**Background**

A ballooning group flies small sealed balloons for schools and radio clubs. Each flight carries one solar-powered tracker, a WSPR beacon that reports its position over the 20 m amateur band. The group launches by hand from open fields. The balloons drift for days or weeks, and no tracker comes back. The group needs 20 trackers a year, each flying under the call sign of the club that ordered it.

**Goals**

- Send complete standard WSPR messages, each 110.6 s long, whenever the sun stands 45° or more above the horizon.
- Put at least 10 mW into the aerial at 14.097 MHz and stay inside the 200 Hz WSPR window.
- Go silent at night and start again each morning with nobody there.
- Arrive with the call sign loaded. At the field the crew only unwinds it and ties it to the balloon; there is nothing to assemble or switch on.

**Constraints**

- Mass: at most 14 g including the aerial, which is what the balloon can lift to its height.
- Size: without the aerial and the line to the balloon, it fits a transport box of 120 x 60 x 150 mm inside.
- It hangs from a single tie point under the balloon, free to turn and to swing 45° each way.
- Launch jerk: 2 N along the suspension, with no damage.
- Float height 10 to 13 km, with air down to -50 °C and strong sunlight.
- Lead-free throughout, since every unit ends up on the ground or in the sea.

---

### What 14 g and a 45° sun leave room for

I aim at 12 g, which weighs 0.012 x 9.81 = 0.118 N. The 2 N jerk is therefore 17 times the weight.

Sending draws 0.28 W, so one message takes 0.28 x 110.6 = 31 J. Two 39 x 52 mm cells in series give 1.0 V x 0.6 A = 0.6 W in square sunlight. I assume the step-up charger passes on 85 %.

| Choice | Options | What decides |
|---|---|---|
| Store | lithium cell; none; **1.5 F capacitor pack** | Lithium cells take no charge in deep frost. With no store, a tracker hanging still needs a 46° sun. |
| Cells | one; **two**; four | One needs a 56° sun even if the tracker turns. Two more add 2 x (0.94 + 0.2) = 2.3 g with their solder, making 14.3 g. |
| Cell attitude | upright beside the board; **nearly level** | Upright one-sided cells face away for half of each turn and get little from a high sun. |
| Side across | 52 mm; **39 mm** | 20 + 2 x 4.5 + 2 x 52 = 133 mm misses the box. With 39 mm the span is 107 mm. |
| Upper aerial leg | carries the tracker; **hangs slack on a nylon line** | 2 N on 0.127 mm copper is 158 MPa, which stretches soft wire. |

Between 4.8 V and 3.5 V the pack gives 0.5 x 1.5 x (4.8² - 3.5²) = 8 J. The cells must supply the other 23 J, or 0.21 W after the charger. They stand 13° off level. If the tracker turns during the message, a 25° sun is enough. If it hangs still with the cells tilted away, it needs 37°.

### A board that is also the frame

There is no housing. The FR4 board is 90 x 20 mm and 0.8 mm thick. Its area of about 1,610 mm² weighs 1,610 x 0.8 x 0.00185 = 2.4 g bare. At 1.6 mm thick it would add another 2.4 g and break the mass limit.

The top narrows to an 8 mm neck that carries the GPS chip antenna, with the GPS module below it. The capacitor pack sits low on the front. Its moment about the board, 3.65 g x 6.7 mm, is nearly cancelled by the cells, whose centres lie 8.6 mm behind the board's back. The board therefore hangs close to upright.

### Hanging from the neck, not from the copper

The line is 0.12 mm nylon rated at 10 N. It is tied through an unplated 0.9 mm hole in the neck. I count on 6 N at the knot, three times the jerk.

The aerial is a dipole with the board at its middle. A quarter wave at 14.097 MHz is 5.32 m, and about 5 % less for real wire gives 5.05 m for the lower leg. The upper leg is 5.15 m. It is tied to the line in ten bays, each with 500 mm of wire on 450 mm of line. At 2 N the nylon stretches about 7 %, or 315 mm over the bays, against 500 mm of slack. The wire stays loose.

### Keeping the upper leg away from the GPS antenna

Threaded through the line's hole, the wire would pass 1.3 mm from the antenna. Instead it runs up the board's edge and round the rim of a film flag. It leaves the flag's top for three turns round the line under a stopper knot, 8 mm above the antenna. A pull on the wire goes down the line into the board, not into the flag's seam.

Each leg lies between two films before it hangs free, so the film takes the flexing and the solder joints do not.

### Wings hung on their own wires

Each cell hangs on two 0.5 mm copper wires, which also carry its current. A wing's share of the jerk is 2 x 1.45 / 12 = 0.24 N, acting 26.4 mm out from the holes. Simple bending gives 0.24 x 26.4 / (2 x 0.0123) = 258 MPa. Twist from the offset cell brings my estimate to 320 MPa, still to be tested. Hard-drawn wire yields at about 350 MPa. Soft copper would stay bent, and 0.4 mm wire would see 500 MPa in bending alone.

Each wire ends 12 mm into its solder seam on the busbar. The rear wires dip to clear the cell's edge.

### Pieces for twenty a year

At this volume no die or mould is worth making. The films are laser-cut from one roll and smoothed on by hand.

| Pieces | Material | Process |
|---|---|---|
| Board | FR4 | etched, drilled, routed, reflowed |
| Flag and tail | 0.06 mm adhesive PET | laser-cut mirrored, because their adhesive faces forward |
| Three covers, neck tape, board tape, capacitor band, foot tape | the same | laser-cut, then laid flat, creased or wrapped |
| Capacitor pad | double-sided foam, 2 mm | laser-cut |
| Wing wires | hard-drawn tinned copper, ETFE insulation | bought, cut, stripped and bent by hand |
| Cells, capacitor pack, GPS module and antenna, controller | – | bought |
| Line; dipole legs | nylon; enamelled copper | bought, cut |
| Hand joints | SAC305, lead-free | soldering iron |

### One electrical path, started by the sun

The cells feed the charger and the charger feeds the pack. A supervisor starts the 3.3 V regulator at 4.2 V and stops it at 3.5 V, so the tracker restarts without a switch. The GPS (25 mA) and the transmitter (47 mA) have separate switches and work in turn. The carrier is trimmed against a temperature-compensated clock. At 2 ppm that is 28 Hz either way, against 100 Hz from the window's middle to its edge.

### Cells last

1. Reflow the small parts, controller, GPS module and antenna.
2. Stick on the pad. Sleeve and fold the pack's leads, then solder them.
3. Load the call sign before tape covers the pads. Solder the dipole legs, which stay wound on cards.
4. Tie the line through the neck. Stick on the flag and tail, lay the wires on them, and close them with covers and tapes.
5. Hitch the upper leg and tie it bay by bay.
6. Solder each cell to its wires flat on a mat, then fit the wing to the board from behind.

The films leave the strip from 31 to 40 mm above the foot free for the wing joints. Nothing is pressed or wrapped once the bare cells are on. A bent wing wire can be set right with tweezers, and a broken wing can be unsoldered at the board. Repairs to the covered parts mean cutting film.

### Verdict on each target

| Target | Verdict |
|---|---|
| Messages from a 45° sun | To be tested. By calculation it needs a 25° sun turning and 37° still, before any shadow of the board or the flag on the cells. |
| At least 10 mW | To be tested. 19 mW at the feed; the slack wire may cost about 0.9 dB, leaving 15 mW. |
| 200 Hz window | To be tested. The trimming relies on firmware aimed at the window's middle, and on a clock that holds 2 ppm at -50 °C. |
| Silent at night, restart alone | To be tested in the cold. |
| Call sign loaded, nothing to assemble | Met by the build order. |
| 14 g | Met by calculation: 12 g with the aerial and the board's small parts. Board 2.4, pack 3.65, cells 1.9, solder 0.7, chips and antenna 0.8 and aerial 1.15 make 10.6 g, which leaves 3.4 g for the rest. The first unit is still to be weighed. |
| 120 x 60 x 150 mm | Met: 107 x 51 x 130 mm over cells, tail and stopper knot. |
| One tie point, free to swing 45° | Met. The line has no stops. |
| 2 N jerk | To be tested. The knot has a factor of three; the wing wires have only about 9 % in hand, and soldering can soften them at the holes. If they stay bent, 0.6 mm wire fits the same holes and would see 185 MPa. That is still too much for softened copper, so it should be hard-drawn silver-bearing copper, which keeps its hardness better under the iron. |
| -50 °C and strong sunlight | Missed on paper: the chips are rated to -40 °C, and capacitor packs are seldom rated lower. Colder-rated ones must be found, or their makers asked to release these for -50 °C. PET film and the nylon line age in ultraviolet light; their life is to be tested. |
| Lead-free | Met for the hand joints, which are SAC305. The reflow paste and the bought parts must be ordered lead-free too. |
| 20 a year | Met: no piece needs a die or a mould. |

These weak spots stay open:

- The board is uncoated and open to frost. It needs a lacquer.
- The cells are bare and break under a firm hand. The transport box must grip the board only.
- The right pair of wing wires is nearly bare and must not be bent together. It needs longer sleeves.
- Only tape holds the lower leg. Its grip must be proved in the cold, or the wire tied to the tail.
- The capacitor band and neck tape have less than 1 mm of flat landing on their left sides. Tail, flag and both tapes must be widened there.

design.py (build123d, millimetres) builds the pieces and their assembly, and ends with product, the parts list, where each made piece names the folder of its shop programs. Its other words: bodies: what moves as one, the first standing still; joins: how the copies of a body hold; joints: a tree, each at 0 in the pose drawn; flexible: thin and springy; cables: drawn only; order: each copy with the way it comes from, and how far; show: about six seconds of the product at work; stands: false if it is held, hung or bolted down; mounted: what a wall, door or bench holds; flexes: a piece that bends as the hinge; in_place: wound, tied or threaded where it sits; yearly: how many are made in a year; spec: the ratings, loads, sizes and flows of such a product.

FILE: design.py
"""Wisp1c solar pico-balloon tracker: a WSPR beacon that hangs at the middle of its own dipole."""

import math

from build123d import *


# Sizes are in the board's frame: x across, y up from its foot, z out of the component face from its back.
TAIL_L = 33.5

# Board
BOARD_W, BOARD_L = 20, 90
BOARD_T = 0.8
NECK_W, SHOULDER_Y = 8, 72
NECK_R, SHOULDER_R, FOOT_R = 8, 5, 0.5
WIRE_HOLE, ROOT_HOLE = 0.9, 0.8
ROOT_X, ROOT_Y = 7.6, {"front": 37, "rear": 34.5}
LEAD_HOLES = {"plus": (4.6, 38.4), "minus": (-2.4, 38.4)}
FEED_HOLES = {"upper": (5.8, 2), "lower": (-5.8, 2)}
LINE_HOLE = (2.3, 85)  # unplated, beside the antenna, for the suspension line
ROOT_PAD, LEAD_PAD, FEED_PAD = (3.2, 1.9), (3, 3), (6.5, 1.9)

# GPS module, to the u-blox MAX land pattern
GPS_AT = (-1, 69.8)
GPS_W, GPS_L, GPS_H, GPS_CARRIER_T = 10.1, 9.7, 2.5, 0.8
GPS_PADS, GPS_PITCH, GPS_NOTCH = 9, 1.1, 0.5
SHIELD_W, SHIELD_L, SHIELD_R = 9, 8.6, 0.4
SHIELD_T = 0.15
GPS_INSIDE = [((-1.3, -1), (5, 5, 0.6)), ((2.8, -1.5), (2, 2.5, 0.7)), ((2.8, 2.6), (1.4, 1.1, 0.5))]  # receiver chip, crystal and filter

# GPS chip antenna
ANTENNA_AT = (0, 84)
ANTENNA_W, ANTENNA_L, ANTENNA_H = 2, 7, 1.2
ELECTRODE_L, ELECTRODE_NOTCH = 0.4, (0.7, 0.15)

# Controller, LQFP-48
CONTROLLER_AT = (3.4, 45.6)
CHIP_W, CHIP_H, CHIP_STANDOFF, CHIP_DRAFT = 7, 1.4, 0.1, 12
PINS, PIN_PITCH, PIN_W, PIN_T, PIN_SPAN, PIN_FOOT, PIN_SHOULDER = 12, 0.5, 0.22, 0.15, 9, 0.55, 0.25
FRAME_OUTSIDE, FRAME_INSIDE = 6.4, 5.4
CHIP_SEAM = CHIP_STANDOFF + CHIP_H / 2

# Supercapacitor pack: the cans' vents look up, and their bungs and leads are at the lower end, behind the waist
PACK_W, PACK_D, PACK_H, PACK_Y, PACK_EDGE_R = 16.8, 8.5, 21, 13.5, 1
HEADER_H, HEADER_WINDOW = 3.5, 5.4
LUMP_W, LUMP_D, LUMP_H, LUMP_R, LUMP_OFFSET = 4.6, 3, 1.8, 1.3, 2.4
WAIST_UP, WAIST_R, WAIST_DEPTH = 3, 1.2, 0.4
VENT_L, VENT_W, VENT_DEPTH, VENT_TURN = 4.8, 0.4, 0.2, 20
CAN_D, CAN_H, CAN_FLOOR = 8, 19.5, 1
BUNG_D, BUNG_H = 6.6, 3
LEAD_D, LEAD_R = 0.6, 0.6
CAN_PITCH, LEAD_IN_BUNG, LINK_R = 3.5, 2, 0.4  # the two leads of an 8 mm radial can
# The outer leads are folded back under the pack, sleeved where they pass over the small parts, and come out flat on the board above it.
LEAD_FOLD, LEAD_SLEEVE_D, LEAD_SLEEVE_L = 0.8, 0.8, 20
LEAD_SLEEVE_BORE = 0.55  # before the lead stretches it
LEAD_DROP, LEAD_LOW = 1.8, 0.7
TIP_PROUD = 0.7  # a clipped wire's end, beyond the board
PAD_W, PAD_L, PAD_T, PAD_Y = 5, 5, 2, 17.5  # between the two leads
PAD_X = sum(x for x, _ in LEAD_HOLES.values()) / 2
CAN_X = (PACK_W - PACK_D) / 2
PACK_Z = BOARD_T + PAD_T + PACK_D / 2
LEAD_Z = BOARD_T + PAD_T - LEAD_SLEEVE_D / 2

# Solar cells
CELL_W, CELL_L, CELL_GAP = 39, 52, 4.5
CELL_Y, CELL_Z, CELL_ANGLE = 30, -8.6, 77
WAFER_T, METAL_T, BACK_MARGIN = 0.17, 0.03, 0.5
FINGERS, FINGER_PITCH, FINGER_W, BUSBAR_W, GRID_MARGIN = 24, 1.6, 0.2, 1.8, 1
REAR_BUSBAR = (36, 2)
BACK_FIELD = (CELL_W - 2 * BACK_MARGIN, CELL_L - 2 * BACK_MARGIN)
CELL_T = WAFER_T + METAL_T
CELL_X = BOARD_W / 2 + CELL_GAP + CELL_W / 2

# The snatch of a launch is 17 times the tracker's weight; a wing is rated for the share of 1.45 g
TRACKER_GRAMS, WING_RATED_GRAMS, SNATCH = 12, 1.45, 2
WING_SNATCH = round(SNATCH * WING_RATED_GRAMS / TRACKER_GRAMS, 2)

# Stalks: solid hook-up wire, 24 AWG, hard-drawn, cut, stripped and bent by hand.
# A wing's weight stresses them to 15 MPa and the snatch to 320; they yield at 350.
LEFT, RIGHT = -1, 1
STALK_D, SLEEVE_D = 0.5, 0.7
ROOT_BEHIND, ROOT_R, STALK_R = 0.9, 0.7, 1.5
STALK_KNEE = {(LEFT, "front"): (-11, 38, -2), (LEFT, "rear"): (-12, 34, -2), (RIGHT, "front"): (9, 33.5, -2.5), (RIGHT, "rear"): (9.5, 31.8, -2)}
STALK_LAND, STALK_LAP = 0.9, 12  # it meets the busbar just before its seam, and ends inside it
UNDER_X, UNDER_GAP = 13.8, 0.4  # the rear stalk dips clear of the cell's edge
# The insulation starts just behind the board. The right pair is stripped far back, and crosses to its cell nearly bare.
SLEEVE_FROM = 0.2
SLEEVE_L = {(LEFT, "front"): 15.5, (LEFT, "rear"): 13, (RIGHT, "front"): 5, (RIGHT, "rear"): 8}

# Solder
BEAD_H, LEAD_BEAD_H, FEED_BEAD_H, BEAD_ROUND = 1, 1.4, 0.5, 0.85
REAR_SEAM_FROM = 17
SEAM_FROM = {(LEFT, "front"): 19, (RIGHT, "front"): CELL_X - CELL_W / 2, (LEFT, "rear"): REAR_SEAM_FROM, (RIGHT, "rear"): REAR_SEAM_FROM}
SEAM_L, SEAM_H = 18, 0.7
SEAM_TAIL_W, SEAM_TAIL_H = 1.6, 0.2
HEEL_L, HEEL_R = 6, 1.1

# Dipole for 14.097 MHz and suspension line
DIPOLE_D = 0.14  # 36 AWG, 0.127 of copper under its enamel
# The upper leg is tied to the line in bays, each with more wire than line, so that the wire hangs slack and carries only itself.
# The nylon stretches 7 % under the snatch and the wire has 11 % to spare (500 in all): it comes taut only at 3.1 N.
BAYS, BAY_LINE, BAY_WIRE = 10, 450, 500
LEG_IN_TAPE = 150  # from the feed to the hitch, with what the ties take up
LEG_CUT = {"upper": LEG_IN_TAPE + BAYS * BAY_WIRE, "lower": 5050}  # only the first stretch of each leg is drawn
LINE_D, LINE_R = 0.12, 0.5
STRETCH_L, LINE_UP = 2, 12  # the line goes on to the balloon
SWING = 45
HANG_X, FLAG_TOP = 1, 95
# The line is tied in an eye through the board's neck, and alone carries the tracker: the knot bears 6 N, 50 times its weight.
EYE_L, EYE_R, EYE_LEAN = 4.7, 0.08, 8  # from the hole's middle up to the neck's edge
KNOT_UP, KNOT_D = 5.6, 0.4
EYE_SLOT = 1  # a slot in the flag takes the eye's rear strand, so that the flag lies flat
# Where the upper leg leaves the flag it is hitched to the line under a stopper knot, clear of the GPS antenna.
# A pull on the wire thus goes straight down the line's eye into the board, and none reaches the flag's seam.
HITCH_Y, HITCH_TURNS, HITCH_PITCH = FLAG_TOP + 0.4, 3, 0.15
STOPPER_Y, BIGHT_TOP = FLAG_TOP + 1.1, FLAG_TOP + 1.5
EYE = Location((*LINE_HOLE, 0), (0, 0, 90 + EYE_LEAN))
KNOT_AT = tuple((EYE * Pos(KNOT_UP, 0)).position)[:2]
BIGHT = [(HANG_X, BIGHT_TOP), (HANG_X, 93.5), KNOT_AT, (4, 90.5), (8, 86.5), (6.2, 82.5), (5.8, 87)]  # the knot's spare end is taped in

TAPE_T, FOLD_R = 0.06, 0.5
FLAG_LEFT, FLAG_FOOT, FLAG_STEP, LAP_FROM, LAP_TO = -10.7, 40, 83.5, 70.5, 77
BOARD_TAPE_EDGE, BOARD_TAPE_CORNER = 13, (2, 5)
NECK_TAPE_FROM, NECK_TAPE_TO, NECK_TAPE_LEFT, NECK_TAPE_RIGHT = 80, 88, -5.4, 8
NOTCH_TOP = 91.2
BAND_FROM, BAND_TO, BAND_FLANK, BAND_EDGE = 14.5, 31, 18, -12
TUCK_X = 5  # band and board tape end behind the board
FOOT_FROM, FOOT_TO, TAIL_LAP_TO = -11, 12, -3.5
LOW_PARTS_H = 1.2
FLAG_RIM = [(11, FLAG_FOOT), (15.5, 50.5), (15.3, 53), (16.5, 54), (28.5, 58), (32, LAP_FROM), (32.7, LAP_TO), (33, 80), (31.5, FLAG_TOP), (-4, FLAG_TOP)]
FLAG = [(FLAG_LEFT, FLAG_FOOT), *FLAG_RIM, (-4, NOTCH_TOP), (NECK_TAPE_LEFT, NECK_TAPE_TO), (-6.3, FLAG_STEP), (FLAG_LEFT, FLAG_STEP)]
UPPER_COVER = [(10.4, LAP_FROM), *FLAG_RIM[5:], (-4, NOTCH_TOP), (2, NOTCH_TOP), (4.6, 88), (4.6, 79.5), (10.4, 73)]
LOWER_COVER = [(10.4, FLAG_FOOT), *FLAG_RIM[:7], (BOARD_TAPE_EDGE + 0.5, LAP_TO), (BOARD_TAPE_EDGE + 0.5, LAP_FROM - 1.5), (10.4, LAP_FROM - 1.5)]
TAIL_RIM = [(-5.5, -12.5), (-5.5, -23.5), (-8, -TAIL_L), (1.6, -TAIL_L), (3, -23.5), (6.8, FOOT_FROM)]
TAIL = [(BAND_EDGE, BAND_TO), (-13.8, 9), (-13.3, -12.5), *TAIL_RIM, (10, FOOT_FROM), (10.5, 9), (10.5, BAND_TO)]
TAIL_COVER = [*TAIL_RIM, (6.8, TAIL_LAP_TO), (-5.5, TAIL_LAP_TO)]
FOOT_TAPE = [(-13, FOOT_FROM), (10, FOOT_FROM), (10.3, FOOT_TO), (-13, FOOT_TO)]

# The films lie in layers: flag and tail behind the board with their adhesive to the front, then the wires,
# then the covers and tapes with their adhesive to the back.
# The covers lie flat on the wires, without creases or a ridge over each wire
WIRE_Z, FIRST_LAYER, SECOND_LAYER = DIPOLE_D / 2, DIPOLE_D, DIPOLE_D + TAPE_T
PACK_FRONT = PACK_Z + PACK_D / 2


def over(y, z):
    """A point in the middle of a film that lies on a face at height z."""
    return (y, z + TAPE_T / 2)


LAP_DRAPE = [over(FLAG_FOOT, FIRST_LAYER), over(LAP_FROM - 1, FIRST_LAYER), over(LAP_FROM - 0.5, SECOND_LAYER), over(LAP_TO, SECOND_LAYER)]
TAIL_DRAPE = [over(-TAIL_L, FIRST_LAYER), over(FOOT_FROM - 1, FIRST_LAYER), over(FOOT_FROM - 0.5, SECOND_LAYER), over(TAIL_LAP_TO, SECOND_LAYER)]
FOOT_DRAPE = [over(FOOT_FROM, FIRST_LAYER), over(-3, FIRST_LAYER), over(0.5, BOARD_T + LOW_PARTS_H), over(FOOT_TO, BOARD_T + LOW_PARTS_H)]

# The band is stuck to the tail on the left, hugs both rounds of the pack, and turns under the board on the right.
HUG_R = PACK_D / 2 + TAPE_T / 2
BAND_CORNER = CAN_X + HUG_R * math.tan(math.radians(90 - BAND_FLANK) / 2)
BAND_SLOPE = math.tan(math.radians(BAND_FLANK))
BAND_BASE = BAND_CORNER + PACK_FRONT * BAND_SLOPE
BAND_DRAPE = [
    over(BAND_EDGE, 0), over(-BAND_BASE, 0), over(-BAND_CORNER, PACK_FRONT), over(BAND_CORNER, PACK_FRONT),
    over(BAND_BASE + 2 * TAPE_T * BAND_SLOPE, -2 * TAPE_T), over(TUCK_X, -2 * TAPE_T),
]
BAND_RADII = [FOLD_R, HUG_R, HUG_R, FOLD_R / 2]

# The board tape comes round the flag's left edge, lies on the GPS shield, and is stuck to the covers on the right.
# The neck tape lies on the antenna and is stuck down on both sides. Neither sags between the small parts
EAVE_X, TURN_X, LAND_X = 9.3, -11.3, 10.6
BOARD_DRAPE = [
    over(-TUCK_X, -2 * TAPE_T), over(TURN_X, -2 * TAPE_T), over(-EAVE_X, BOARD_T + LOW_PARTS_H),
    over(GPS_AT[0] - SHIELD_W / 2, BOARD_T + GPS_H), over(GPS_AT[0] + SHIELD_W / 2, BOARD_T + GPS_H),
    over(EAVE_X, BOARD_T + LOW_PARTS_H), over(LAND_X, SECOND_LAYER), over(BOARD_TAPE_EDGE, SECOND_LAYER),
]
BOARD_RADII = [FOLD_R / 2, *[FOLD_R] * 5]
NECK_EAVE_X, NECK_LAND_X = 4.2, 4.8
NECK_DRAPE = [
    over(NECK_TAPE_LEFT, 0), over(-NECK_LAND_X, 0), over(-NECK_EAVE_X, BOARD_T),
    over(-ANTENNA_W / 2, BOARD_T + ANTENNA_H), over(ANTENNA_W / 2, BOARD_T + ANTENNA_H),
    over(NECK_EAVE_X, BOARD_T), over(NECK_LAND_X, SECOND_LAYER), over(NECK_TAPE_RIGHT, SECOND_LAYER),
]
NECK_RADII = [FOLD_R] * 6

# Places
HUNG = Location((0, 0, TAIL_L), (90, 0, 0))
PACK = Location((0, PACK_Y, PACK_Z), (-90, 0, 0))
ON_FLOOR = (Align.CENTER, Align.CENTER, Align.MIN)


def cell_place(side):
    return Location((side * CELL_X, CELL_Y, CELL_Z), (-CELL_ANGLE, 0, 0))


def stalk_points(side, face):
    """A stalk's corners: through its hole, over a knee behind the board, down to the cell, and along the busbar."""
    def on_cell(x, lift):
        return (cell_place(side) * Pos(side * (x - CELL_X), 0, lift)).position

    lift, seam = CELL_T + STALK_D / 2 if face == "front" else -STALK_D / 2, SEAM_FROM[side, face]
    return [
        Vector(side * ROOT_X, ROOT_Y[face], BOARD_T + TIP_PROUD),
        Vector(side * ROOT_X, ROOT_Y[face], -ROOT_BEHIND),
        Vector(STALK_KNEE[side, face]),
        *([on_cell(UNDER_X, lift - UNDER_GAP)] if face == "rear" else []),
        on_cell(seam - STALK_LAND, lift),
        on_cell(seam + STALK_LAP, lift),
    ]


def seam_place(side, face):
    height, up = (CELL_T, 1) if face == "front" else (0, -1)
    return cell_place(side) * Location(Plane((side * (SEAM_FROM[side, face] - CELL_X), 0, height), x_dir=(side, 0, 0), z_dir=(0, 0, up)))


def make_board():
    neck_y = SHOULDER_Y + (BOARD_W - NECK_W) / 2
    with BuildPart() as board:
        with BuildSketch() as outline:
            half = [(BOARD_W / 2, 0), (BOARD_W / 2, SHOULDER_Y), (NECK_W / 2, neck_y), (NECK_W / 2, BOARD_L - NECK_W / 2)]
            with BuildLine():
                Polyline(*[(-x, y) for x, y in reversed(half)], *half)
                ThreePointArc(half[-1], (0, BOARD_L), (-half[-1][0], half[-1][1]))
            make_face()
            for y, radius in ((0, FOOT_R), (SHOULDER_Y, SHOULDER_R), (neck_y, NECK_R)):
                fillet(outline.vertices().filter_by_position(Axis.Y, y - 0.01, y + 0.01), radius)
        extrude(amount=BOARD_T)
        with Locations(*[(side * ROOT_X, y) for side in (LEFT, RIGHT) for y in ROOT_Y.values()]):
            Hole(ROOT_HOLE / 2)
        with Locations(*LEAD_HOLES.values(), *FEED_HOLES.values(), LINE_HOLE):
            Hole(WIRE_HOLE / 2)
    return board.part


def make_gps_carrier():
    with BuildPart() as carrier:
        Box(GPS_W, GPS_L, GPS_CARRIER_T, align=ON_FLOOR)
        with GridLocations(GPS_PITCH, GPS_L, GPS_PADS, 2):
            Hole(GPS_NOTCH / 2)
        for place, size in GPS_INSIDE:
            with Locations((*place, GPS_CARRIER_T)):
                Box(*size, align=ON_FLOOR)
    return carrier.part


def make_gps_shield():
    with BuildPart() as shield:
        with BuildSketch():
            RectangleRounded(SHIELD_W, SHIELD_L, SHIELD_R)
        extrude(amount=GPS_H - GPS_CARRIER_T)
        fillet(shield.edges().group_by(Axis.Z)[-1], 2 * SHIELD_T)
        offset(amount=-SHIELD_T, openings=shield.faces().sort_by(Axis.Z)[0])
    return shield.part


def make_antenna_bar():
    with BuildPart() as bar:
        Box(ANTENNA_W, ANTENNA_L - 2 * ELECTRODE_L, ANTENNA_H, align=ON_FLOOR)
    return bar.part


def make_antenna_electrode():
    with BuildPart() as electrode:
        with BuildSketch():
            Rectangle(ANTENNA_W, ELECTRODE_L, align=(Align.CENTER, Align.MAX))
            Rectangle(*ELECTRODE_NOTCH, align=(Align.CENTER, Align.MAX), mode=Mode.SUBTRACT)
        extrude(amount=ANTENNA_H)
    return electrode.part


def make_controller_leads():
    knee, heel, tip, half = CHIP_W / 2 + PIN_SHOULDER, PIN_SPAN / 2 - PIN_FOOT, PIN_SPAN / 2, PIN_T / 2
    top = [(FRAME_INSIDE / 2, CHIP_SEAM + half), (knee + half, CHIP_SEAM + half), (heel + half, PIN_T), (tip, PIN_T)]
    under = [(tip, 0), (heel - half, 0), (knee - half, CHIP_SEAM - half), (FRAME_INSIDE / 2, CHIP_SEAM - half)]
    with BuildPart() as leads:
        with BuildSketch(Plane.XZ):
            Polygon(*top, *under, align=None)
        pin = extrude(amount=PIN_W / 2, both=True, mode=Mode.PRIVATE)
        with BuildSketch(Plane.XY.offset(CHIP_SEAM)):
            Rectangle(FRAME_OUTSIDE, FRAME_OUTSIDE)
            Rectangle(FRAME_INSIDE, FRAME_INSIDE, mode=Mode.SUBTRACT)
        extrude(amount=PIN_T / 2, both=True)
        with PolarLocations(0, 4), GridLocations(0, PIN_PITCH, 1, PINS):
            add(pin)
    return leads.part


def make_controller_body():
    leads = make_controller_leads()
    with BuildPart() as body:
        with BuildSketch(Plane.XY.offset(CHIP_SEAM)):
            Rectangle(CHIP_W, CHIP_W)
        extrude(amount=CHIP_H / 2, taper=CHIP_DRAFT, both=True)
        add(leads, mode=Mode.SUBTRACT)
    return body.part


def bent_wire(points, d, radius):
    with BuildPart() as wire:
        with BuildLine() as path:
            FilletPolyline(*points, radius=radius)
        with BuildSketch(Plane(points[0], z_dir=points[1] - points[0])):
            Circle(d / 2)
        sweep(path=path.wire())
    return wire.part


def closed_can():
    with BuildPart() as can:
        Cylinder(CAN_D / 2, CAN_H, align=ON_FLOOR)
        # The waist is rolled in to grip the bung
        with Locations((0, 0, WAIST_UP - CAN_FLOOR)):
            Torus(CAN_D / 2 + WAIST_R - WAIST_DEPTH, WAIST_R, mode=Mode.SUBTRACT)
        # The vent is a scored cross
        with BuildSketch(Plane.XY.offset(CAN_H)):
            for turn in (0, 90):
                SlotOverall(VENT_L, VENT_W, rotation=VENT_TURN + turn)
        extrude(amount=-VENT_DEPTH, mode=Mode.SUBTRACT)
    return can.part


def make_capacitor_can():
    blank = closed_can()
    with BuildPart() as can:
        add(blank)
        Cylinder(BUNG_D / 2, BUNG_H, align=ON_FLOOR, mode=Mode.SUBTRACT)
    return can.part


def make_capacitor_bung():
    # Rubber, with a hole for each lead
    with BuildPart() as bung:
        Cylinder(BUNG_D / 2, BUNG_H, align=ON_FLOOR)
        with GridLocations(CAN_PITCH, 0, 2, 1):
            Cylinder(LEAD_D / 2, LEAD_IN_BUNG, align=ON_FLOOR, mode=Mode.SUBTRACT)
    return bung.part


def make_capacitor_link():
    # The two inner leads, joined under the sleeve: they put the cans in series
    x, top, low = CAN_X - CAN_PITCH / 2, CAN_FLOOR + LEAD_IN_BUNG, CAN_FLOOR / 2
    return bent_wire([Vector(-x, 0, top), Vector(-x, 0, low), Vector(x, 0, low), Vector(x, 0, top)], LEAD_D, LINK_R)


def make_capacitor_sleeve():
    """Shrunk over both cans, drawn in at their waist, and sealed round the two outer leads."""
    can, link = closed_can(), make_capacitor_link()
    with BuildPart() as sleeve:
        with BuildSketch():
            SlotOverall(PACK_W, PACK_D)
        extrude(amount=PACK_H - HEADER_H)
        fillet(sleeve.edges().group_by(Axis.Z)[0], PACK_EDGE_R)
        with BuildSketch(Plane.XY.offset(WAIST_UP), mode=Mode.PRIVATE) as girth:
            SlotOverall(PACK_W + 2 * (WAIST_R - WAIST_DEPTH), PACK_D + 2 * (WAIST_R - WAIST_DEPTH))
        with BuildSketch(girth.sketch.wire() ^ 0):
            Circle(WAIST_R)
        sweep(path=girth.sketch.wire(), mode=Mode.SUBTRACT)
        with Locations((0, 0, CAN_FLOOR)), GridLocations(2 * CAN_X, 0, 2, 1):
            add(can, mode=Mode.SUBTRACT)
        add(link, mode=Mode.SUBTRACT)
        with GridLocations(2 * CAN_X + CAN_PITCH, 0, 2, 1):
            Cylinder(LEAD_D / 2, CAN_FLOOR, align=ON_FLOOR, mode=Mode.SUBTRACT)
    return sleeve.part


def make_capacitor_header():
    """The white end, with a window over each can's vent and a lump of the sealant that bonds the cans."""
    with BuildPart() as header:
        with BuildSketch(Plane.XY.offset(PACK_H - HEADER_H)):
            SlotOverall(PACK_W, PACK_D)
        extrude(amount=HEADER_H)
        fillet(header.edges().group_by(Axis.Z)[-1], PACK_EDGE_R)
        with BuildSketch(Plane.XY.offset(PACK_H - PACK_EDGE_R / 2)), Locations((0, LUMP_OFFSET)):
            SlotOverall(LUMP_W, LUMP_D)
        extrude(amount=LUMP_H + PACK_EDGE_R / 2)
        fillet(header.edges().group_by(Axis.Z)[-1], LUMP_R)
        with BuildSketch(), GridLocations(2 * CAN_X, 0, 2, 1):
            Circle(CAN_D / 2)
        extrude(amount=CAN_FLOOR + CAN_H, mode=Mode.SUBTRACT)
        with Locations((0, 0, PACK_H)), GridLocations(2 * CAN_X, 0, 2, 1):
            Hole(HEADER_WINDOW / 2, HEADER_H)
    return header.part


def lead_points(pole):
    """Down out of its bung, back toward the board, up behind the pack, down onto its pad, and square through its hole."""
    x, y = LEAD_HOLES[pole]
    root, fold, top, low = math.copysign(CAN_X + CAN_PITCH / 2, x), PACK_Y - LEAD_FOLD, PACK_Y + PACK_H, BOARD_T + LEAD_LOW
    return [Vector(p) for p in (
        (root, PACK_Y + CAN_FLOOR + LEAD_IN_BUNG, PACK_Z), (root, fold, PACK_Z), (x, fold, LEAD_Z),
        (x, top, LEAD_Z), (x, top + LEAD_DROP, low), (x, y, low), (x, y, -TIP_PROUD),
    )]


def make_plus_lead():
    return bent_wire(lead_points("plus"), LEAD_D, LEAD_R)


def make_minus_lead():
    return bent_wire(lead_points("minus"), LEAD_D, LEAD_R)


def make_lead_sleeve():
    with BuildPart() as sleeve:
        Cylinder(LEAD_SLEEVE_D / 2, LEAD_SLEEVE_L)
        Hole(LEAD_SLEEVE_BORE / 2)
    return sleeve.part


def make_capacitor_pad():
    with BuildPart() as pad:
        with BuildSketch():
            RectangleRounded(PAD_W, PAD_L, FOLD_R)
        extrude(amount=PAD_T)
    return pad.part


def make_cell_wafer():
    with BuildPart() as wafer:
        Box(CELL_W, CELL_L, WAFER_T, align=ON_FLOOR)
        # The aluminium field is alloyed into the back
        Box(*BACK_FIELD, METAL_T, align=ON_FLOOR, mode=Mode.SUBTRACT)
    return wafer.part


def make_cell_grid():
    """The negative electrode: fingers, a rail across their ends, and the busbar."""
    finger_l = CELL_L - 2 * GRID_MARGIN
    with BuildPart() as grid:
        with BuildSketch(Plane.XY.offset(WAFER_T)):
            Rectangle(CELL_W, BUSBAR_W)
            with GridLocations(FINGER_PITCH, 0, FINGERS, 1):
                Rectangle(FINGER_W, finger_l)
            with GridLocations(0, finger_l, 1, 2):
                Rectangle((FINGERS - 1) * FINGER_PITCH + FINGER_W, 2 * FINGER_W)
        extrude(amount=METAL_T)
    return grid.part


def make_cell_back():
    # The positive electrode: an aluminium field with a window for its busbar
    with BuildPart() as back:
        with BuildSketch():
            Rectangle(*BACK_FIELD)
            Rectangle(*REAR_BUSBAR, mode=Mode.SUBTRACT)
        extrude(amount=METAL_T)
    return back.part


def make_cell_rear_busbar():
    # Silver, since aluminium takes no solder
    with BuildPart() as busbar:
        Box(*REAR_BUSBAR, METAL_T, align=ON_FLOOR)
    return busbar.part


def stalk_path(side, face):
    points = stalk_points(side, face)
    with BuildLine(mode=Mode.PRIVATE) as path:
        FilletPolyline(*points, radius=[ROOT_R, *[STALK_R] * (len(points) - 3)])
    return path.wire()


def stalk_core(side, face):
    path = stalk_path(side, face)
    with BuildPart() as core:
        with BuildSketch(path ^ 0):
            Circle(STALK_D / 2)
        sweep(path=path)
    return core.part


def stalk_sleeve(side, face):
    """What is left of the wire's insulation after both ends are stripped."""
    whole, start = stalk_path(side, face), TIP_PROUD + BOARD_T + SLEEVE_FROM
    path = whole.trim(start / whole.length, (start + SLEEVE_L[side, face]) / whole.length)
    with BuildPart() as sleeve:
        with BuildSketch(path ^ 0):
            Circle(SLEEVE_D / 2)
            Circle(STALK_D / 2, mode=Mode.SUBTRACT)
        sweep(path=path)
    return sleeve.part


def make_left_front_stalk():
    return stalk_core(LEFT, "front")


def make_left_rear_stalk():
    return stalk_core(LEFT, "rear")


def make_right_front_stalk():
    return stalk_core(RIGHT, "front")


def make_right_rear_stalk():
    return stalk_core(RIGHT, "rear")


def make_left_front_sleeve():
    return stalk_sleeve(LEFT, "front")


def make_left_rear_sleeve():
    return stalk_sleeve(LEFT, "rear")


def make_right_front_sleeve():
    return stalk_sleeve(RIGHT, "front")


def make_right_rear_sleeve():
    return stalk_sleeve(RIGHT, "rear")


def wire_end(d, top):
    """A straight wire through the board, up to that height above its face."""
    with BuildPart() as end, Locations((0, 0, -BOARD_T)):
        Cylinder(d / 2, BOARD_T + top, align=ON_FLOOR)
    return end.part


def solder_bead(pad, height, hole, wire):
    """A mound on an oval pad and the filling of its plated hole, round the wire."""
    length, width = pad
    with BuildPart() as bead:
        with BuildSketch():
            SlotOverall(length, width) if length > width else Circle(width / 2)
        extrude(amount=height)
        fillet(bead.edges().group_by(Axis.Z)[-1], BEAD_ROUND * min(height, width / 2))
        with Locations((0, 0, -BOARD_T)):
            Cylinder(hole / 2, BOARD_T, align=ON_FLOOR)
        add(wire, mode=Mode.SUBTRACT)
    return bead.part


def make_root_solder():
    return solder_bead(ROOT_PAD, BEAD_H, ROOT_HOLE, wire_end(STALK_D, TIP_PROUD))


def make_lead_solder():
    knee = [point - Vector(*LEAD_HOLES["plus"], BOARD_T) for point in lead_points("plus")[-3:]]
    return solder_bead(LEAD_PAD, LEAD_BEAD_H, WIRE_HOLE, bent_wire(knee, LEAD_D, LEAD_R))


def make_feed_solder():
    return solder_bead(FEED_PAD, FEED_BEAD_H, WIRE_HOLE, wire_end(DIPOLE_D, FEED_BEAD_H / 2))


def make_busbar_solder():
    """A heel where the stalk lands on the busbar, a seam over the wire, and a thin tail beyond its end."""
    with BuildPart() as seam:
        with BuildSketch(), Locations((HEEL_L / 2, 0)):
            Ellipse(HEEL_L / 2, HEEL_R)
            split(bisect_by=Plane.XZ, keep=Keep.BOTTOM)
        revolve(axis=Axis.X, revolution_arc=180)
        for width, height, length in ((BUSBAR_W, SEAM_H, STALK_LAP), (SEAM_TAIL_W, SEAM_TAIL_H, SEAM_L)):
            with BuildSketch(Plane.YZ):
                Ellipse(width / 2, height)
                split(bisect_by=Plane.XZ, keep=Keep.BOTTOM)
            extrude(amount=length)
        with BuildSketch(Plane.YZ):
            SlotOverall(2 * STALK_D, STALK_D, rotation=90)
        extrude(amount=STALK_LAP, mode=Mode.SUBTRACT)
    return seam.part


def flat_tape(outline, slotted=False):
    with BuildPart() as tape:
        with BuildSketch():
            Polygon(*outline, align=None)
            if slotted:
                with Locations(EYE * Pos(EYE_L / 2, 0)):
                    SlotCenterToCenter(EYE_L, EYE_SLOT, mode=Mode.SUBTRACT)
        extrude(amount=TAPE_T, dir=(0, 0, 1))
    return tape.part


def make_flag():
    return flat_tape(FLAG, slotted=True)


def make_upper_flag_cover():
    return flat_tape(UPPER_COVER)


def make_tail():
    return flat_tape(TAIL)


def film_section(drape, radii):
    """A film seen on edge: its middle line, rounded at each fold, with half the thickness to each side."""
    with BuildSketch() as section:
        with BuildLine(mode=Mode.PRIVATE) as middle:
            FilletPolyline(*drape, radius=radii)
        trace(middle.edges(), line_width=TAPE_T)
    return section.sketch


def draped_tape(outline, drape):
    with BuildPart() as tape:
        extrude(Plane.YZ * film_section(drape, FOLD_R), amount=2 * BOARD_W, both=True)
        with BuildSketch():
            Polygon(*outline, align=None)
        extrude(amount=BOARD_W, both=True, mode=Mode.INTERSECT)
    return tape.part


def make_lower_flag_cover():
    return draped_tape(LOWER_COVER, LAP_DRAPE)


def make_tail_cover():
    return draped_tape(TAIL_COVER, TAIL_DRAPE)


def make_foot_tape():
    return draped_tape(FOOT_TAPE, FOOT_DRAPE)


def wrapped_tape(drape, radii, width, corner=None):
    """A strip across the board, with the lower corner of its right end cut off if need be."""
    with BuildPart() as strip:
        extrude(Plane.XZ * film_section(drape, radii), amount=width, dir=(0, 1, 0))
        if corner:
            end = drape[-1][0]
            with BuildSketch():
                Polygon((end - corner[0], 0), (end, 0), (end, corner[1]), align=None)
            extrude(amount=BOARD_T, mode=Mode.SUBTRACT)
    return strip.part


def make_capacitor_band():
    return wrapped_tape(BAND_DRAPE, BAND_RADII, BAND_TO - BAND_FROM)


def make_board_tape():
    return wrapped_tape(BOARD_DRAPE, BOARD_RADII, FLAG_STEP - FLAG_FOOT, BOARD_TAPE_CORNER)


def make_neck_tape():
    return wrapped_tape(NECK_DRAPE, NECK_RADII, NECK_TAPE_TO - NECK_TAPE_FROM)


def make_line_bight():
    """The line's lower end: the eye, drawn tight round the neck from its hole to its top, its knot, the spare end, and the stopper knot."""
    line = bent_wire([Vector(x, y, WIRE_Z) for x, y in BIGHT], LINE_D, LINE_R)
    r = LINE_D / 2
    low, high = WIRE_HOLE / 2 - r, EYE_L + r
    eye = [(low, -r), (high, -r), (KNOT_UP, KNOT_D / 2), (high, BOARD_T + r), (low, BOARD_T + r)]
    with BuildPart() as bight:
        with BuildLine() as path:
            FilletPolyline(*[(EYE * Pos(up, 0, z)).position for up, z in eye], radius=EYE_R, close=True)
        with BuildSketch(path.wire() ^ 0):
            Circle(r)
        sweep(path=path.wire())
        with Locations((*KNOT_AT, KNOT_D / 2), (HANG_X, STOPPER_Y, WIRE_Z)):
            Sphere(KNOT_D / 2)
        add(line)
    return bight.part


def make_line_stretch():
    with BuildPart() as stretch:
        Cylinder(LINE_D / 2, STRETCH_L, align=ON_FLOOR)
    return stretch.part


def make_suspension_line():
    with BuildPart() as line:
        Cylinder(LINE_D / 2, LINE_UP, align=ON_FLOOR)
    return line.part


def world(x, y, z):
    return [x, -z, TAIL_L + y]

SIDES, FACES = (LEFT, RIGHT), ("front", "rear")
SWAY_POINT, SWING_POINT, SPIN_POINT = (world(HANG_X, BIGHT_TOP + k * STRETCH_L, WIRE_Z) for k in range(3))

if __name__ == "__main__":
    wafer, grid, back, rear_busbar = make_cell_wafer(), make_cell_grid(), make_cell_back(), make_cell_rear_busbar()
    can, electrode, stretch = make_capacitor_can(), make_antenna_electrode(), make_line_stretch()
    bung, lead_sleeve = make_capacitor_bung(), make_lead_sleeve()
    root_solder, lead_solder, feed_solder, busbar_solder = make_root_solder(), make_lead_solder(), make_feed_solder(), make_busbar_solder()
    antenna = HUNG * Pos(*ANTENNA_AT, BOARD_T)
    assembly = Compound(children=[
        HUNG * make_board(),  # Board-1
        HUNG * Pos(*GPS_AT, BOARD_T) * make_gps_carrier(),  # GPS carrier-1
        HUNG * Pos(*GPS_AT, BOARD_T + GPS_CARRIER_T) * make_gps_shield(),  # GPS shield-1
        HUNG * Pos(*CONTROLLER_AT, BOARD_T) * make_controller_body(),  # Controller body-1
        HUNG * Pos(*CONTROLLER_AT, BOARD_T) * make_controller_leads(),  # Controller leads-1
        antenna * make_antenna_bar(),  # Antenna bar-1
        *[antenna * Rot(0, 0, turn) * Pos(0, ANTENNA_L / 2) * electrode for turn in (0, 180)],  # Antenna electrode
        HUNG * Pos(PAD_X, PAD_Y, BOARD_T) * make_capacitor_pad(),  # Capacitor pad-1
        HUNG * PACK * make_capacitor_sleeve(),  # Capacitor sleeve-1
        HUNG * PACK * make_capacitor_header(),  # Capacitor header-1
        *[HUNG * PACK * Pos(side * CAN_X, 0, CAN_FLOOR) * can for side in SIDES],  # Capacitor can
        *[HUNG * PACK * Pos(side * CAN_X, 0, CAN_FLOOR) * bung for side in SIDES],  # Capacitor bung
        HUNG * PACK * make_capacitor_link(),  # Capacitor link-1
        HUNG * make_plus_lead(),  # Plus lead-1
        HUNG * make_minus_lead(),  # Minus lead-1
        *[HUNG * Pos(x, PACK_Y + PACK_H / 2, LEAD_Z) * Rot(-90, 0, 0) * lead_sleeve for x, _ in LEAD_HOLES.values()],  # Lead sleeve
        *[HUNG * Pos(x, y, BOARD_T) * lead_solder for x, y in LEAD_HOLES.values()],  # Lead solder
        *[HUNG * cell_place(side) * wafer for side in SIDES],  # Cell wafer
        *[HUNG * cell_place(side) * grid for side in SIDES],  # Cell grid
        *[HUNG * cell_place(side) * back for side in SIDES],  # Cell back
        *[HUNG * cell_place(side) * rear_busbar for side in SIDES],  # Cell rear busbar
        HUNG * make_left_front_stalk(),  # Left front stalk-1
        HUNG * make_left_rear_stalk(),  # Left rear stalk-1
        HUNG * make_right_front_stalk(),  # Right front stalk-1
        HUNG * make_right_rear_stalk(),  # Right rear stalk-1
        HUNG * make_left_front_sleeve(),  # Left front sleeve-1
        HUNG * make_left_rear_sleeve(),  # Left rear sleeve-1
        HUNG * make_right_front_sleeve(),  # Right front sleeve-1
        HUNG * make_right_rear_sleeve(),  # Right rear sleeve-1
        *[HUNG * seam_place(side, face) * busbar_solder for side in SIDES for face in FACES],  # Busbar solder
        *[HUNG * Pos(side * ROOT_X, ROOT_Y[face], BOARD_T) * root_solder for side in SIDES for face in FACES],  # Root solder
        *[HUNG * Pos(x, y, BOARD_T) * feed_solder for x, y in FEED_HOLES.values()],  # Feed solder
        HUNG * Pos(0, 0, -TAPE_T) * make_flag(),  # Flag-1
        HUNG * Pos(0, 0, -TAPE_T) * make_tail(),  # Tail-1
        HUNG * Pos(0, 0, FIRST_LAYER) * make_upper_flag_cover(),  # Upper flag cover-1
        HUNG * make_lower_flag_cover(),  # Lower flag cover-1
        HUNG * make_tail_cover(),  # Tail cover-1
        HUNG * Pos(0, NECK_TAPE_FROM) * make_neck_tape(),  # Neck tape-1
        HUNG * Pos(0, FLAG_FOOT) * make_board_tape(),  # Board tape-1
        HUNG * Pos(0, BAND_FROM) * make_capacitor_band(),  # Capacitor band-1
        HUNG * make_foot_tape(),  # Foot tape-1
        HUNG * make_line_bight(),  # Line bight-1
        *[Pos(*point) * stretch for point in (SWAY_POINT, SWING_POINT)],  # Line stretch
        Pos(*SPIN_POINT) * make_suspension_line(),  # Suspension line-1
    ])

GPS = "GPS receiver module u-blox MAX-M8C 3.3 V"
CONTROLLER = "microcontroller STM32F301C8T6, LQFP-48, 3.3 V"
ANTENNA = "ceramic GPS chip antenna 1575 MHz 7 x 2"
SUPERCAP = "supercapacitor pack 1.5 F 5.4 V, two cans with balancing, long radial leads"
CELL = "bare polycrystalline solar cell 52 x 39, 0.5 V 0.6 A"
SOLDER = "cored solder wire SAC305 (Sn96.5Ag3Cu0.5), melted in place"
HOOK_UP = "solid hook-up wire 24 AWG, hard-drawn tinned copper in thin blue ETFE, cut and stripped"
SLEEVING = "silicone sleeving 0.55 x 0.8, pushed on"
LINE = "nylon fishing line 0.12, 10 N"
AMBER, AMBER_CLEAR = "#dc9408 plastic", "#ffb814 clear"

STALKS = ["Left front stalk", "Left rear stalk", "Right front stalk", "Right rear stalk"]
SLEEVES = ["Left front sleeve", "Left rear sleeve", "Right front sleeve", "Right rear sleeve"]
LEADS = ["Plus lead-1", "Minus lead-1"]
PACK_PARTS = ["Capacitor sleeve-1", "Capacitor header-1", "Capacitor can-1", "Capacitor can-2", "Capacitor bung-1", "Capacitor bung-2", "Capacitor link-1", *LEADS]
BUSBARS = ["Cell grid-1", "Cell rear busbar-1", "Cell grid-2", "Cell rear busbar-2"]
COVERS = ["Upper flag cover", "Lower flag cover", "Tail cover", "Neck tape", "Board tape", "Capacitor band", "Foot tape"]
CELL_PARTS = ["Cell wafer", "Cell grid", "Cell back", "Cell rear busbar"]
COUNTS = {
    1: ["Board", "GPS carrier", "GPS shield", "Controller body", "Controller leads", "Antenna bar", "Capacitor pad", "Capacitor sleeve", "Capacitor header", "Capacitor link", "Plus lead", "Minus lead", "Flag", "Tail", "Line bight", *STALKS, *SLEEVES, *COVERS],
    2: ["Antenna electrode", "Capacitor can", "Capacitor bung", "Lead sleeve", "Lead solder", "Feed solder", *CELL_PARTS],
    4: ["Busbar solder", "Root solder"],
}
TRACKER = [f"{name}-{k + 1}" for count, names in COUNTS.items() for name in names for k in range(count)]
FRONT, BEHIND = [0, -1, 0], [0, 1, 0]

# The upper leg runs up the board's edge, round the flag's rim, and in a small loose bow to its hitch, 8 above the GPS antenna.
# The lower one runs straight down the tail, whose tape holds its 0.6 g.
ON_PAD, EDGE_X = BOARD_T + WIRE_Z, BOARD_W / 2 + DIPOLE_D
IN_FLAG = [(EDGE_X, 8), (EDGE_X, 20), (EDGE_X, 32), (EDGE_X, 42), (11.5, 48), (15, 54.5), (21, 61.7), (27, 73), (28.6, 82), (28.8, 89), (25.8, 93), (15, 93.5), (6.5, 93.5), (4, FLAG_TOP), (3.2, 95.6), (2.4, 95.7), (1.7, 95.5)]
HITCH_R = (LINE_D + DIPOLE_D) / 2
HITCH = [(HANG_X - HITCH_R * math.sin(a), HITCH_Y + HITCH_PITCH * a / math.tau, WIRE_Z - HITCH_R * math.cos(a))
         for a in (math.radians(turn) for turn in range(0, 360 * HITCH_TURNS + 1, 60))]
IN_TAIL = [(0, -3.5), (-0.5, -10), (-2.5, -20.5), (-1.9, -28), (-1.6, -31), (-1.5, -32.5)]
UPPER_LEG = [(*FEED_HOLES["upper"], 0), (*FEED_HOLES["upper"], ON_PAD), (9.3, 2.3, ON_PAD), (EDGE_X, 4.5, BOARD_T / 2), *[(x, y, WIRE_Z) for x, y in IN_FLAG], *HITCH, (0, 96.2, 0), (-2, 97.1, 0.3), (-6, 98, 0.5), (-21.5, 100.4, 0.5)]
LOWER_LEG = [(*FEED_HOLES["lower"], 0), (*FEED_HOLES["lower"], ON_PAD), (-2.5, 1.2, ON_PAD), (-0.8, -0.2, ON_PAD), *[(x, y, WIRE_Z) for x, y in IN_TAIL],
             *[(x, DIPOLE_D - TAIL_L, z) for x, z in ((-1.3, 0.3), (0, 1), (4, 2.8), (14, 7), (27, 13), (38, 23))]]


def made(name, material, finish, **more):
    return {"folder": name.lower().replace(" ", "_"), "material": material, "finish": finish, **more}


def wing_steps(k, side):
    """A wing is soldered by hand, with the cell flat on a mat. Its two wires then go into their holes from behind,
    are soldered in front, and are bent with tweezers until the cell stands at its angle."""
    up = [0, -math.cos(math.radians(CELL_ANGLE)), math.sin(math.radians(CELL_ANGLE))]
    steps = [{"put": [f"{part}-{k}" for part in CELL_PARTS]}]
    for face, way, seam in (("rear", [-c for c in up], 2 * k), ("front", up, 2 * k - 1)):
        steps += [
            {"put": [f"{side} {face} stalk-1", f"{side} {face} sleeve-1"], "from": way, "travel": 15},
            {"put": [f"Busbar solder-{seam}"], "in_place": "poured"},
        ]
    return [
        {"group": f"{side} wing", "steps": steps},
        {"put": [f"@{side} wing"], "from": BEHIND, "travel": 40},
        {"put": [f"Root solder-{2 * k - 1}", f"Root solder-{2 * k}"], "in_place": "poured"},
    ]


product = {
    "name": "Wisp1c solar pico-balloon tracker",
    "yearly": 20,
    "pieces": {
        "Board": made("Board", "FR4", "#17601f plastic"),
        "Capacitor pad": made("Capacitor pad", "foam", "white plastic"),
        **{name: made(name, "PET", AMBER, flexible=True) for name in ("Flag", "Tail")},
        **{name: made(name, "PET", AMBER_CLEAR, flexible=True) for name in COVERS},
        "GPS carrier": {"bought": GPS, "finish": "#b8a878 plastic", "material": "FR4", "grams": 0.44},
        "GPS shield": {"bought": GPS, "finish": "nickel", "material": "nickel silver", "grams": 0.16},
        "Controller body": {"bought": CONTROLLER, "finish": "black plastic", "material": "epoxy", "grams": 0.13},
        "Controller leads": {"bought": CONTROLLER, "finish": "tin", "material": "copper", "grams": 0.05},
        "Antenna bar": {"bought": ANTENNA, "finish": "white ceramic", "material": "ceramic", "grams": 0.045},
        "Antenna electrode": {"bought": ANTENNA, "finish": "tin", "material": "silver", "grams": 0.003},
        "Capacitor sleeve": {"bought": SUPERCAP, "finish": "#ffdc10 plastic", "material": "PET", "grams": 0.3},
        "Capacitor header": {"bought": SUPERCAP, "finish": "white plastic", "material": "epoxy", "grams": 0.15},
        "Capacitor can": {"bought": SUPERCAP, "finish": "aluminium", "material": "aluminium", "grams": 1.38},
        "Capacitor bung": {"bought": SUPERCAP, "finish": "black rubber", "material": "rubber EPDM", "grams": 0.12},
        "Capacitor link": {"bought": SUPERCAP, "finish": "tin", "material": "copper", "grams": 0.02},
        "Plus lead": {"bought": SUPERCAP, "finish": "tin", "material": "copper", "grams": 0.09},
        "Minus lead": {"bought": SUPERCAP, "finish": "tin", "material": "copper", "grams": 0.09},
        "Cell wafer": {"bought": CELL, "finish": "#0a209c plastic", "material": "silicon", "grams": 0.67},
        "Cell grid": {"bought": CELL, "finish": "#c8d0e8 paint", "material": "silver", "grams": 0.1},
        "Cell back": {"bought": CELL, "finish": "#9a9ca4 paint", "material": "aluminium", "grams": 0.15},
        "Cell rear busbar": {"bought": CELL, "finish": "silver", "material": "silver", "grams": 0.02},
        **{name: {"bought": HOOK_UP, "finish": "tin", "material": "copper"} for name in STALKS},
        **{name: {"bought": HOOK_UP, "finish": "#1470e0 plastic", "material": "ETFE"} for name in SLEEVES},
        "Lead sleeve": {"bought": SLEEVING, "finish": "white plastic", "material": "silicone"},
        "Lead solder": {"bought": SOLDER, "finish": "tin", "material": "tin", "grams": 0.055},
        "Root solder": {"bought": SOLDER, "finish": "tin", "material": "tin", "grams": 0.035},
        "Feed solder": {"bought": SOLDER, "finish": "tin", "material": "tin", "grams": 0.045},
        "Busbar solder": {"bought": SOLDER, "finish": "tin", "material": "tin", "grams": 0.1},
        # One unbroken line, drawn in four lengths so that it can twist and bend
        **{name: {"bought": LINE, "finish": "#8a6a48 plastic", "material": "PA6", "flexible": True} for name in ("Line bight", "Line stretch", "Suspension line")},
    },
    "bodies": {"line": ["Suspension line-1"], "upper stretch": ["Line stretch-2"], "lower stretch": ["Line stretch-1"], "tracker": TRACKER},
    # Solder is soft solder; glue is the tape's and the pad's own adhesive; the line's knotted eye is linked through the board's hole.
    "joins": [
        ["GPS carrier-1", "Board-1", "solder"],
        ["Controller leads-1", "Board-1", "solder"],
        *[[f"Antenna electrode-{k}", "Board-1", "solder"] for k in (1, 2)],
        ["Capacitor pad-1", "Board-1", "glue"],
        ["Capacitor sleeve-1", "Capacitor pad-1", "glue"],
        *[[f"Lead solder-{k}", other, "solder"] for k, lead in enumerate(LEADS, 1) for other in (lead, "Board-1")],
        *[[f"Root solder-{k}", other, "solder"] for k, stalk in enumerate(STALKS, 1) for other in (f"{stalk}-1", "Board-1")],
        *[[f"Busbar solder-{k}", other, "solder"] for k, (stalk, busbar) in enumerate(zip(STALKS, BUSBARS), 1) for other in (f"{stalk}-1", busbar)],
        *[[f"Feed solder-{k}", "Board-1", "solder"] for k in (1, 2)],
        *[[f"Lead sleeve-{k}", lead, "press"] for k, lead in enumerate(LEADS, 1)],
        ["Flag-1", "Board-1", "glue"],
        ["Tail-1", "Board-1", "glue"],
        ["Line bight-1", "Board-1", "linked"],
        *[["Line bight-1", film, "glue"] for film in ("Flag-1", "Upper flag cover-1")],
        ["Upper flag cover-1", "Flag-1", "glue"],
        ["Lower flag cover-1", "Flag-1", "glue"],
        ["Lower flag cover-1", "Upper flag cover-1", "glue"],
        *[["Neck tape-1", other, "glue"] for other in ("Flag-1", "Antenna bar-1", "Upper flag cover-1")],
        *[["Board tape-1", other, "glue"] for other in ("Flag-1", "GPS shield-1", "Upper flag cover-1", "Lower flag cover-1")],
        ["Tail cover-1", "Tail-1", "glue"],
        ["Capacitor band-1", "Capacitor sleeve-1", "glue"],
        ["Capacitor band-1", "Tail-1", "glue"],
        ["Foot tape-1", "Tail-1", "glue"],
        ["Tail cover-1", "Foot tape-1", "glue"],
    ],
    # No axis is driven: the air turns and swings the tracker, and its weight brings it back.
    # The line twists and bends along its whole length and has no stops
    "joints": [
        {"name": "spin", "type": "hinge", "on": "line", "moves": "upper stretch", "at": SPIN_POINT, "axis": [0, 0, 1], "flexes": "Suspension line-1"},
        {"name": "swing", "type": "hinge", "on": "upper stretch", "moves": "lower stretch", "at": SWING_POINT, "axis": [1, 0, 0], "range": [-SWING, SWING], "flexes": "Line stretch-2"},
        {"name": "sway", "type": "hinge", "on": "lower stretch", "moves": "tracker", "at": SWAY_POINT, "axis": [0, 1, 0], "range": [-SWING, SWING], "flexes": "Line stretch-1"},
    ],
    # Cells     1.0 V, 0.6 A    two cells in series, through the four stalks to the step-up charger
    # Store     4.8 V, 0.1 A    charger to the 1.5 F pack; the supervisor starts the regulator at 4.2 V and stops it at 3.5 V
    # Logic     3.3 V, 12 mA    regulator to the controller and its compensated 16 MHz reference; it reads cell and store voltage and its own temperature
    # GPS       3.3 V, 25 mA    through a switch of its own; fed by the chip antenna over a track
    # Radio     3.3 V, 47 mA    through a switch of its own, with its 25 MHz crystal, trimmed to that reference; 19 mW through the filter into these two dipole legs
    "cables": [
        {"name": f"{name} dipole leg, enamelled copper, cut to {LEG_CUT[name]} mm, {rigged}", "d": DIPOLE_D, "finish": "copper", "through": [["tracker", world(*p)] for p in leg]}
        for name, leg, rigged in (
            ("upper", UPPER_LEG, f"hitched to the line above its eye, then slack in {BAYS} bays of {BAY_WIRE} mm of wire on {BAY_LINE} mm of line"),
            ("lower", LOWER_LEG, "taped along the tail, then hanging free"),
        )
    ],
    # Controller, GPS module and antenna are reflowed together with the board's small parts; "poured" solder is melted in place
    # with an iron; each dipole leg goes in before its feed solder, and is laid on flag or tail before the covers
    "order": [
        {"put": ["Board-1"]},
        {"put": ["Controller body-1", "Controller leads-1"], "from": FRONT, "travel": 10},
        {"put": ["GPS carrier-1", "GPS shield-1"], "from": FRONT, "travel": 10},
        {"put": ["Antenna bar-1", "Antenna electrode-1", "Antenna electrode-2"], "from": FRONT, "travel": 10},
        {"put": ["Capacitor pad-1"], "from": FRONT, "travel": 10},
        # The sleeves are pushed onto the straight leads, which are then folded back with pliers
        {"group": "store", "steps": [{"put": PACK_PARTS}, {"put": ["Lead sleeve-1", "Lead sleeve-2"], "in_place": "threaded"}]},
        {"put": ["@store"], "from": FRONT, "travel": 20},
        {"put": ["Lead solder-1", "Lead solder-2"], "in_place": "poured"},
        # The firmware is loaded now, before tape covers its pads; the dipole legs are kept wound on cards
        {"put": ["Feed solder-1", "Feed solder-2"], "in_place": "poured"},
        {"put": ["Line bight-1"], "in_place": "tied"},
        # The line's other three lengths come with it
        *[{"put": [length], "from": FRONT, "travel": 10} for length in ("Line stretch-1", "Line stretch-2", "Suspension line-1")],
        {"put": ["Flag-1", "Tail-1"], "from": BEHIND, "travel": 10},
        {"put": ["Upper flag cover-1", "Foot tape-1"], "from": FRONT, "travel": 10},
        {"put": ["Lower flag cover-1", "Tail cover-1", "Neck tape-1"], "from": FRONT, "travel": 10},
        {"put": ["Board tape-1", "Capacitor band-1"], "in_place": "wound"},
        # Now the upper leg is hitched under the stopper knot, tied bay by bay to the unstretched line, and wound on its card with it.
        # The bare cells go on last, in the strip that the tapes leave free, with the board upright in a bench clip
        *wing_steps(1, "Left"),
        *wing_steps(2, "Right"),
    ],
    "show": [
        {"move": {"spin": -30, "swing": 23, "sway": -6}, "seconds": 1},
        {"light": True, "seconds": 0.5},
        {"move": {"spin": 120, "swing": -23, "sway": 12}, "seconds": 1.5},
        {"move": {"spin": 360, "swing": 8, "sway": -8}, "seconds": 2},
        {"move": {"spin": 340, "swing": 0, "sway": 0}, "seconds": 1},
    ],
    "stands": False,
    # Nothing is bolted down: the balloon holds the line's upper end
    "mounted": ["Suspension line-1"],
    # Volts and watts are the store's while it sends. The 12 g include the board's small parts and 1.15 g of dipole wire
    "spec": {"grams": TRACKER_GRAMS, "size": [2 * CELL_X + CELL_W, None, None], "volts": 4.8, "watts": 0.28,
             "loads": [{"on": "Board-1", "newtons": SNATCH, "way": [0, 0, -1], "at": world(0, CELL_Y, WIRE_Z)},
                       *[{"on": f"Cell wafer-{k}", "newtons": WING_SNATCH, "way": [0, 0, -1], "at": world(side * CELL_X, CELL_Y, CELL_Z)} for k, side in enumerate(SIDES, 1)]]},
}
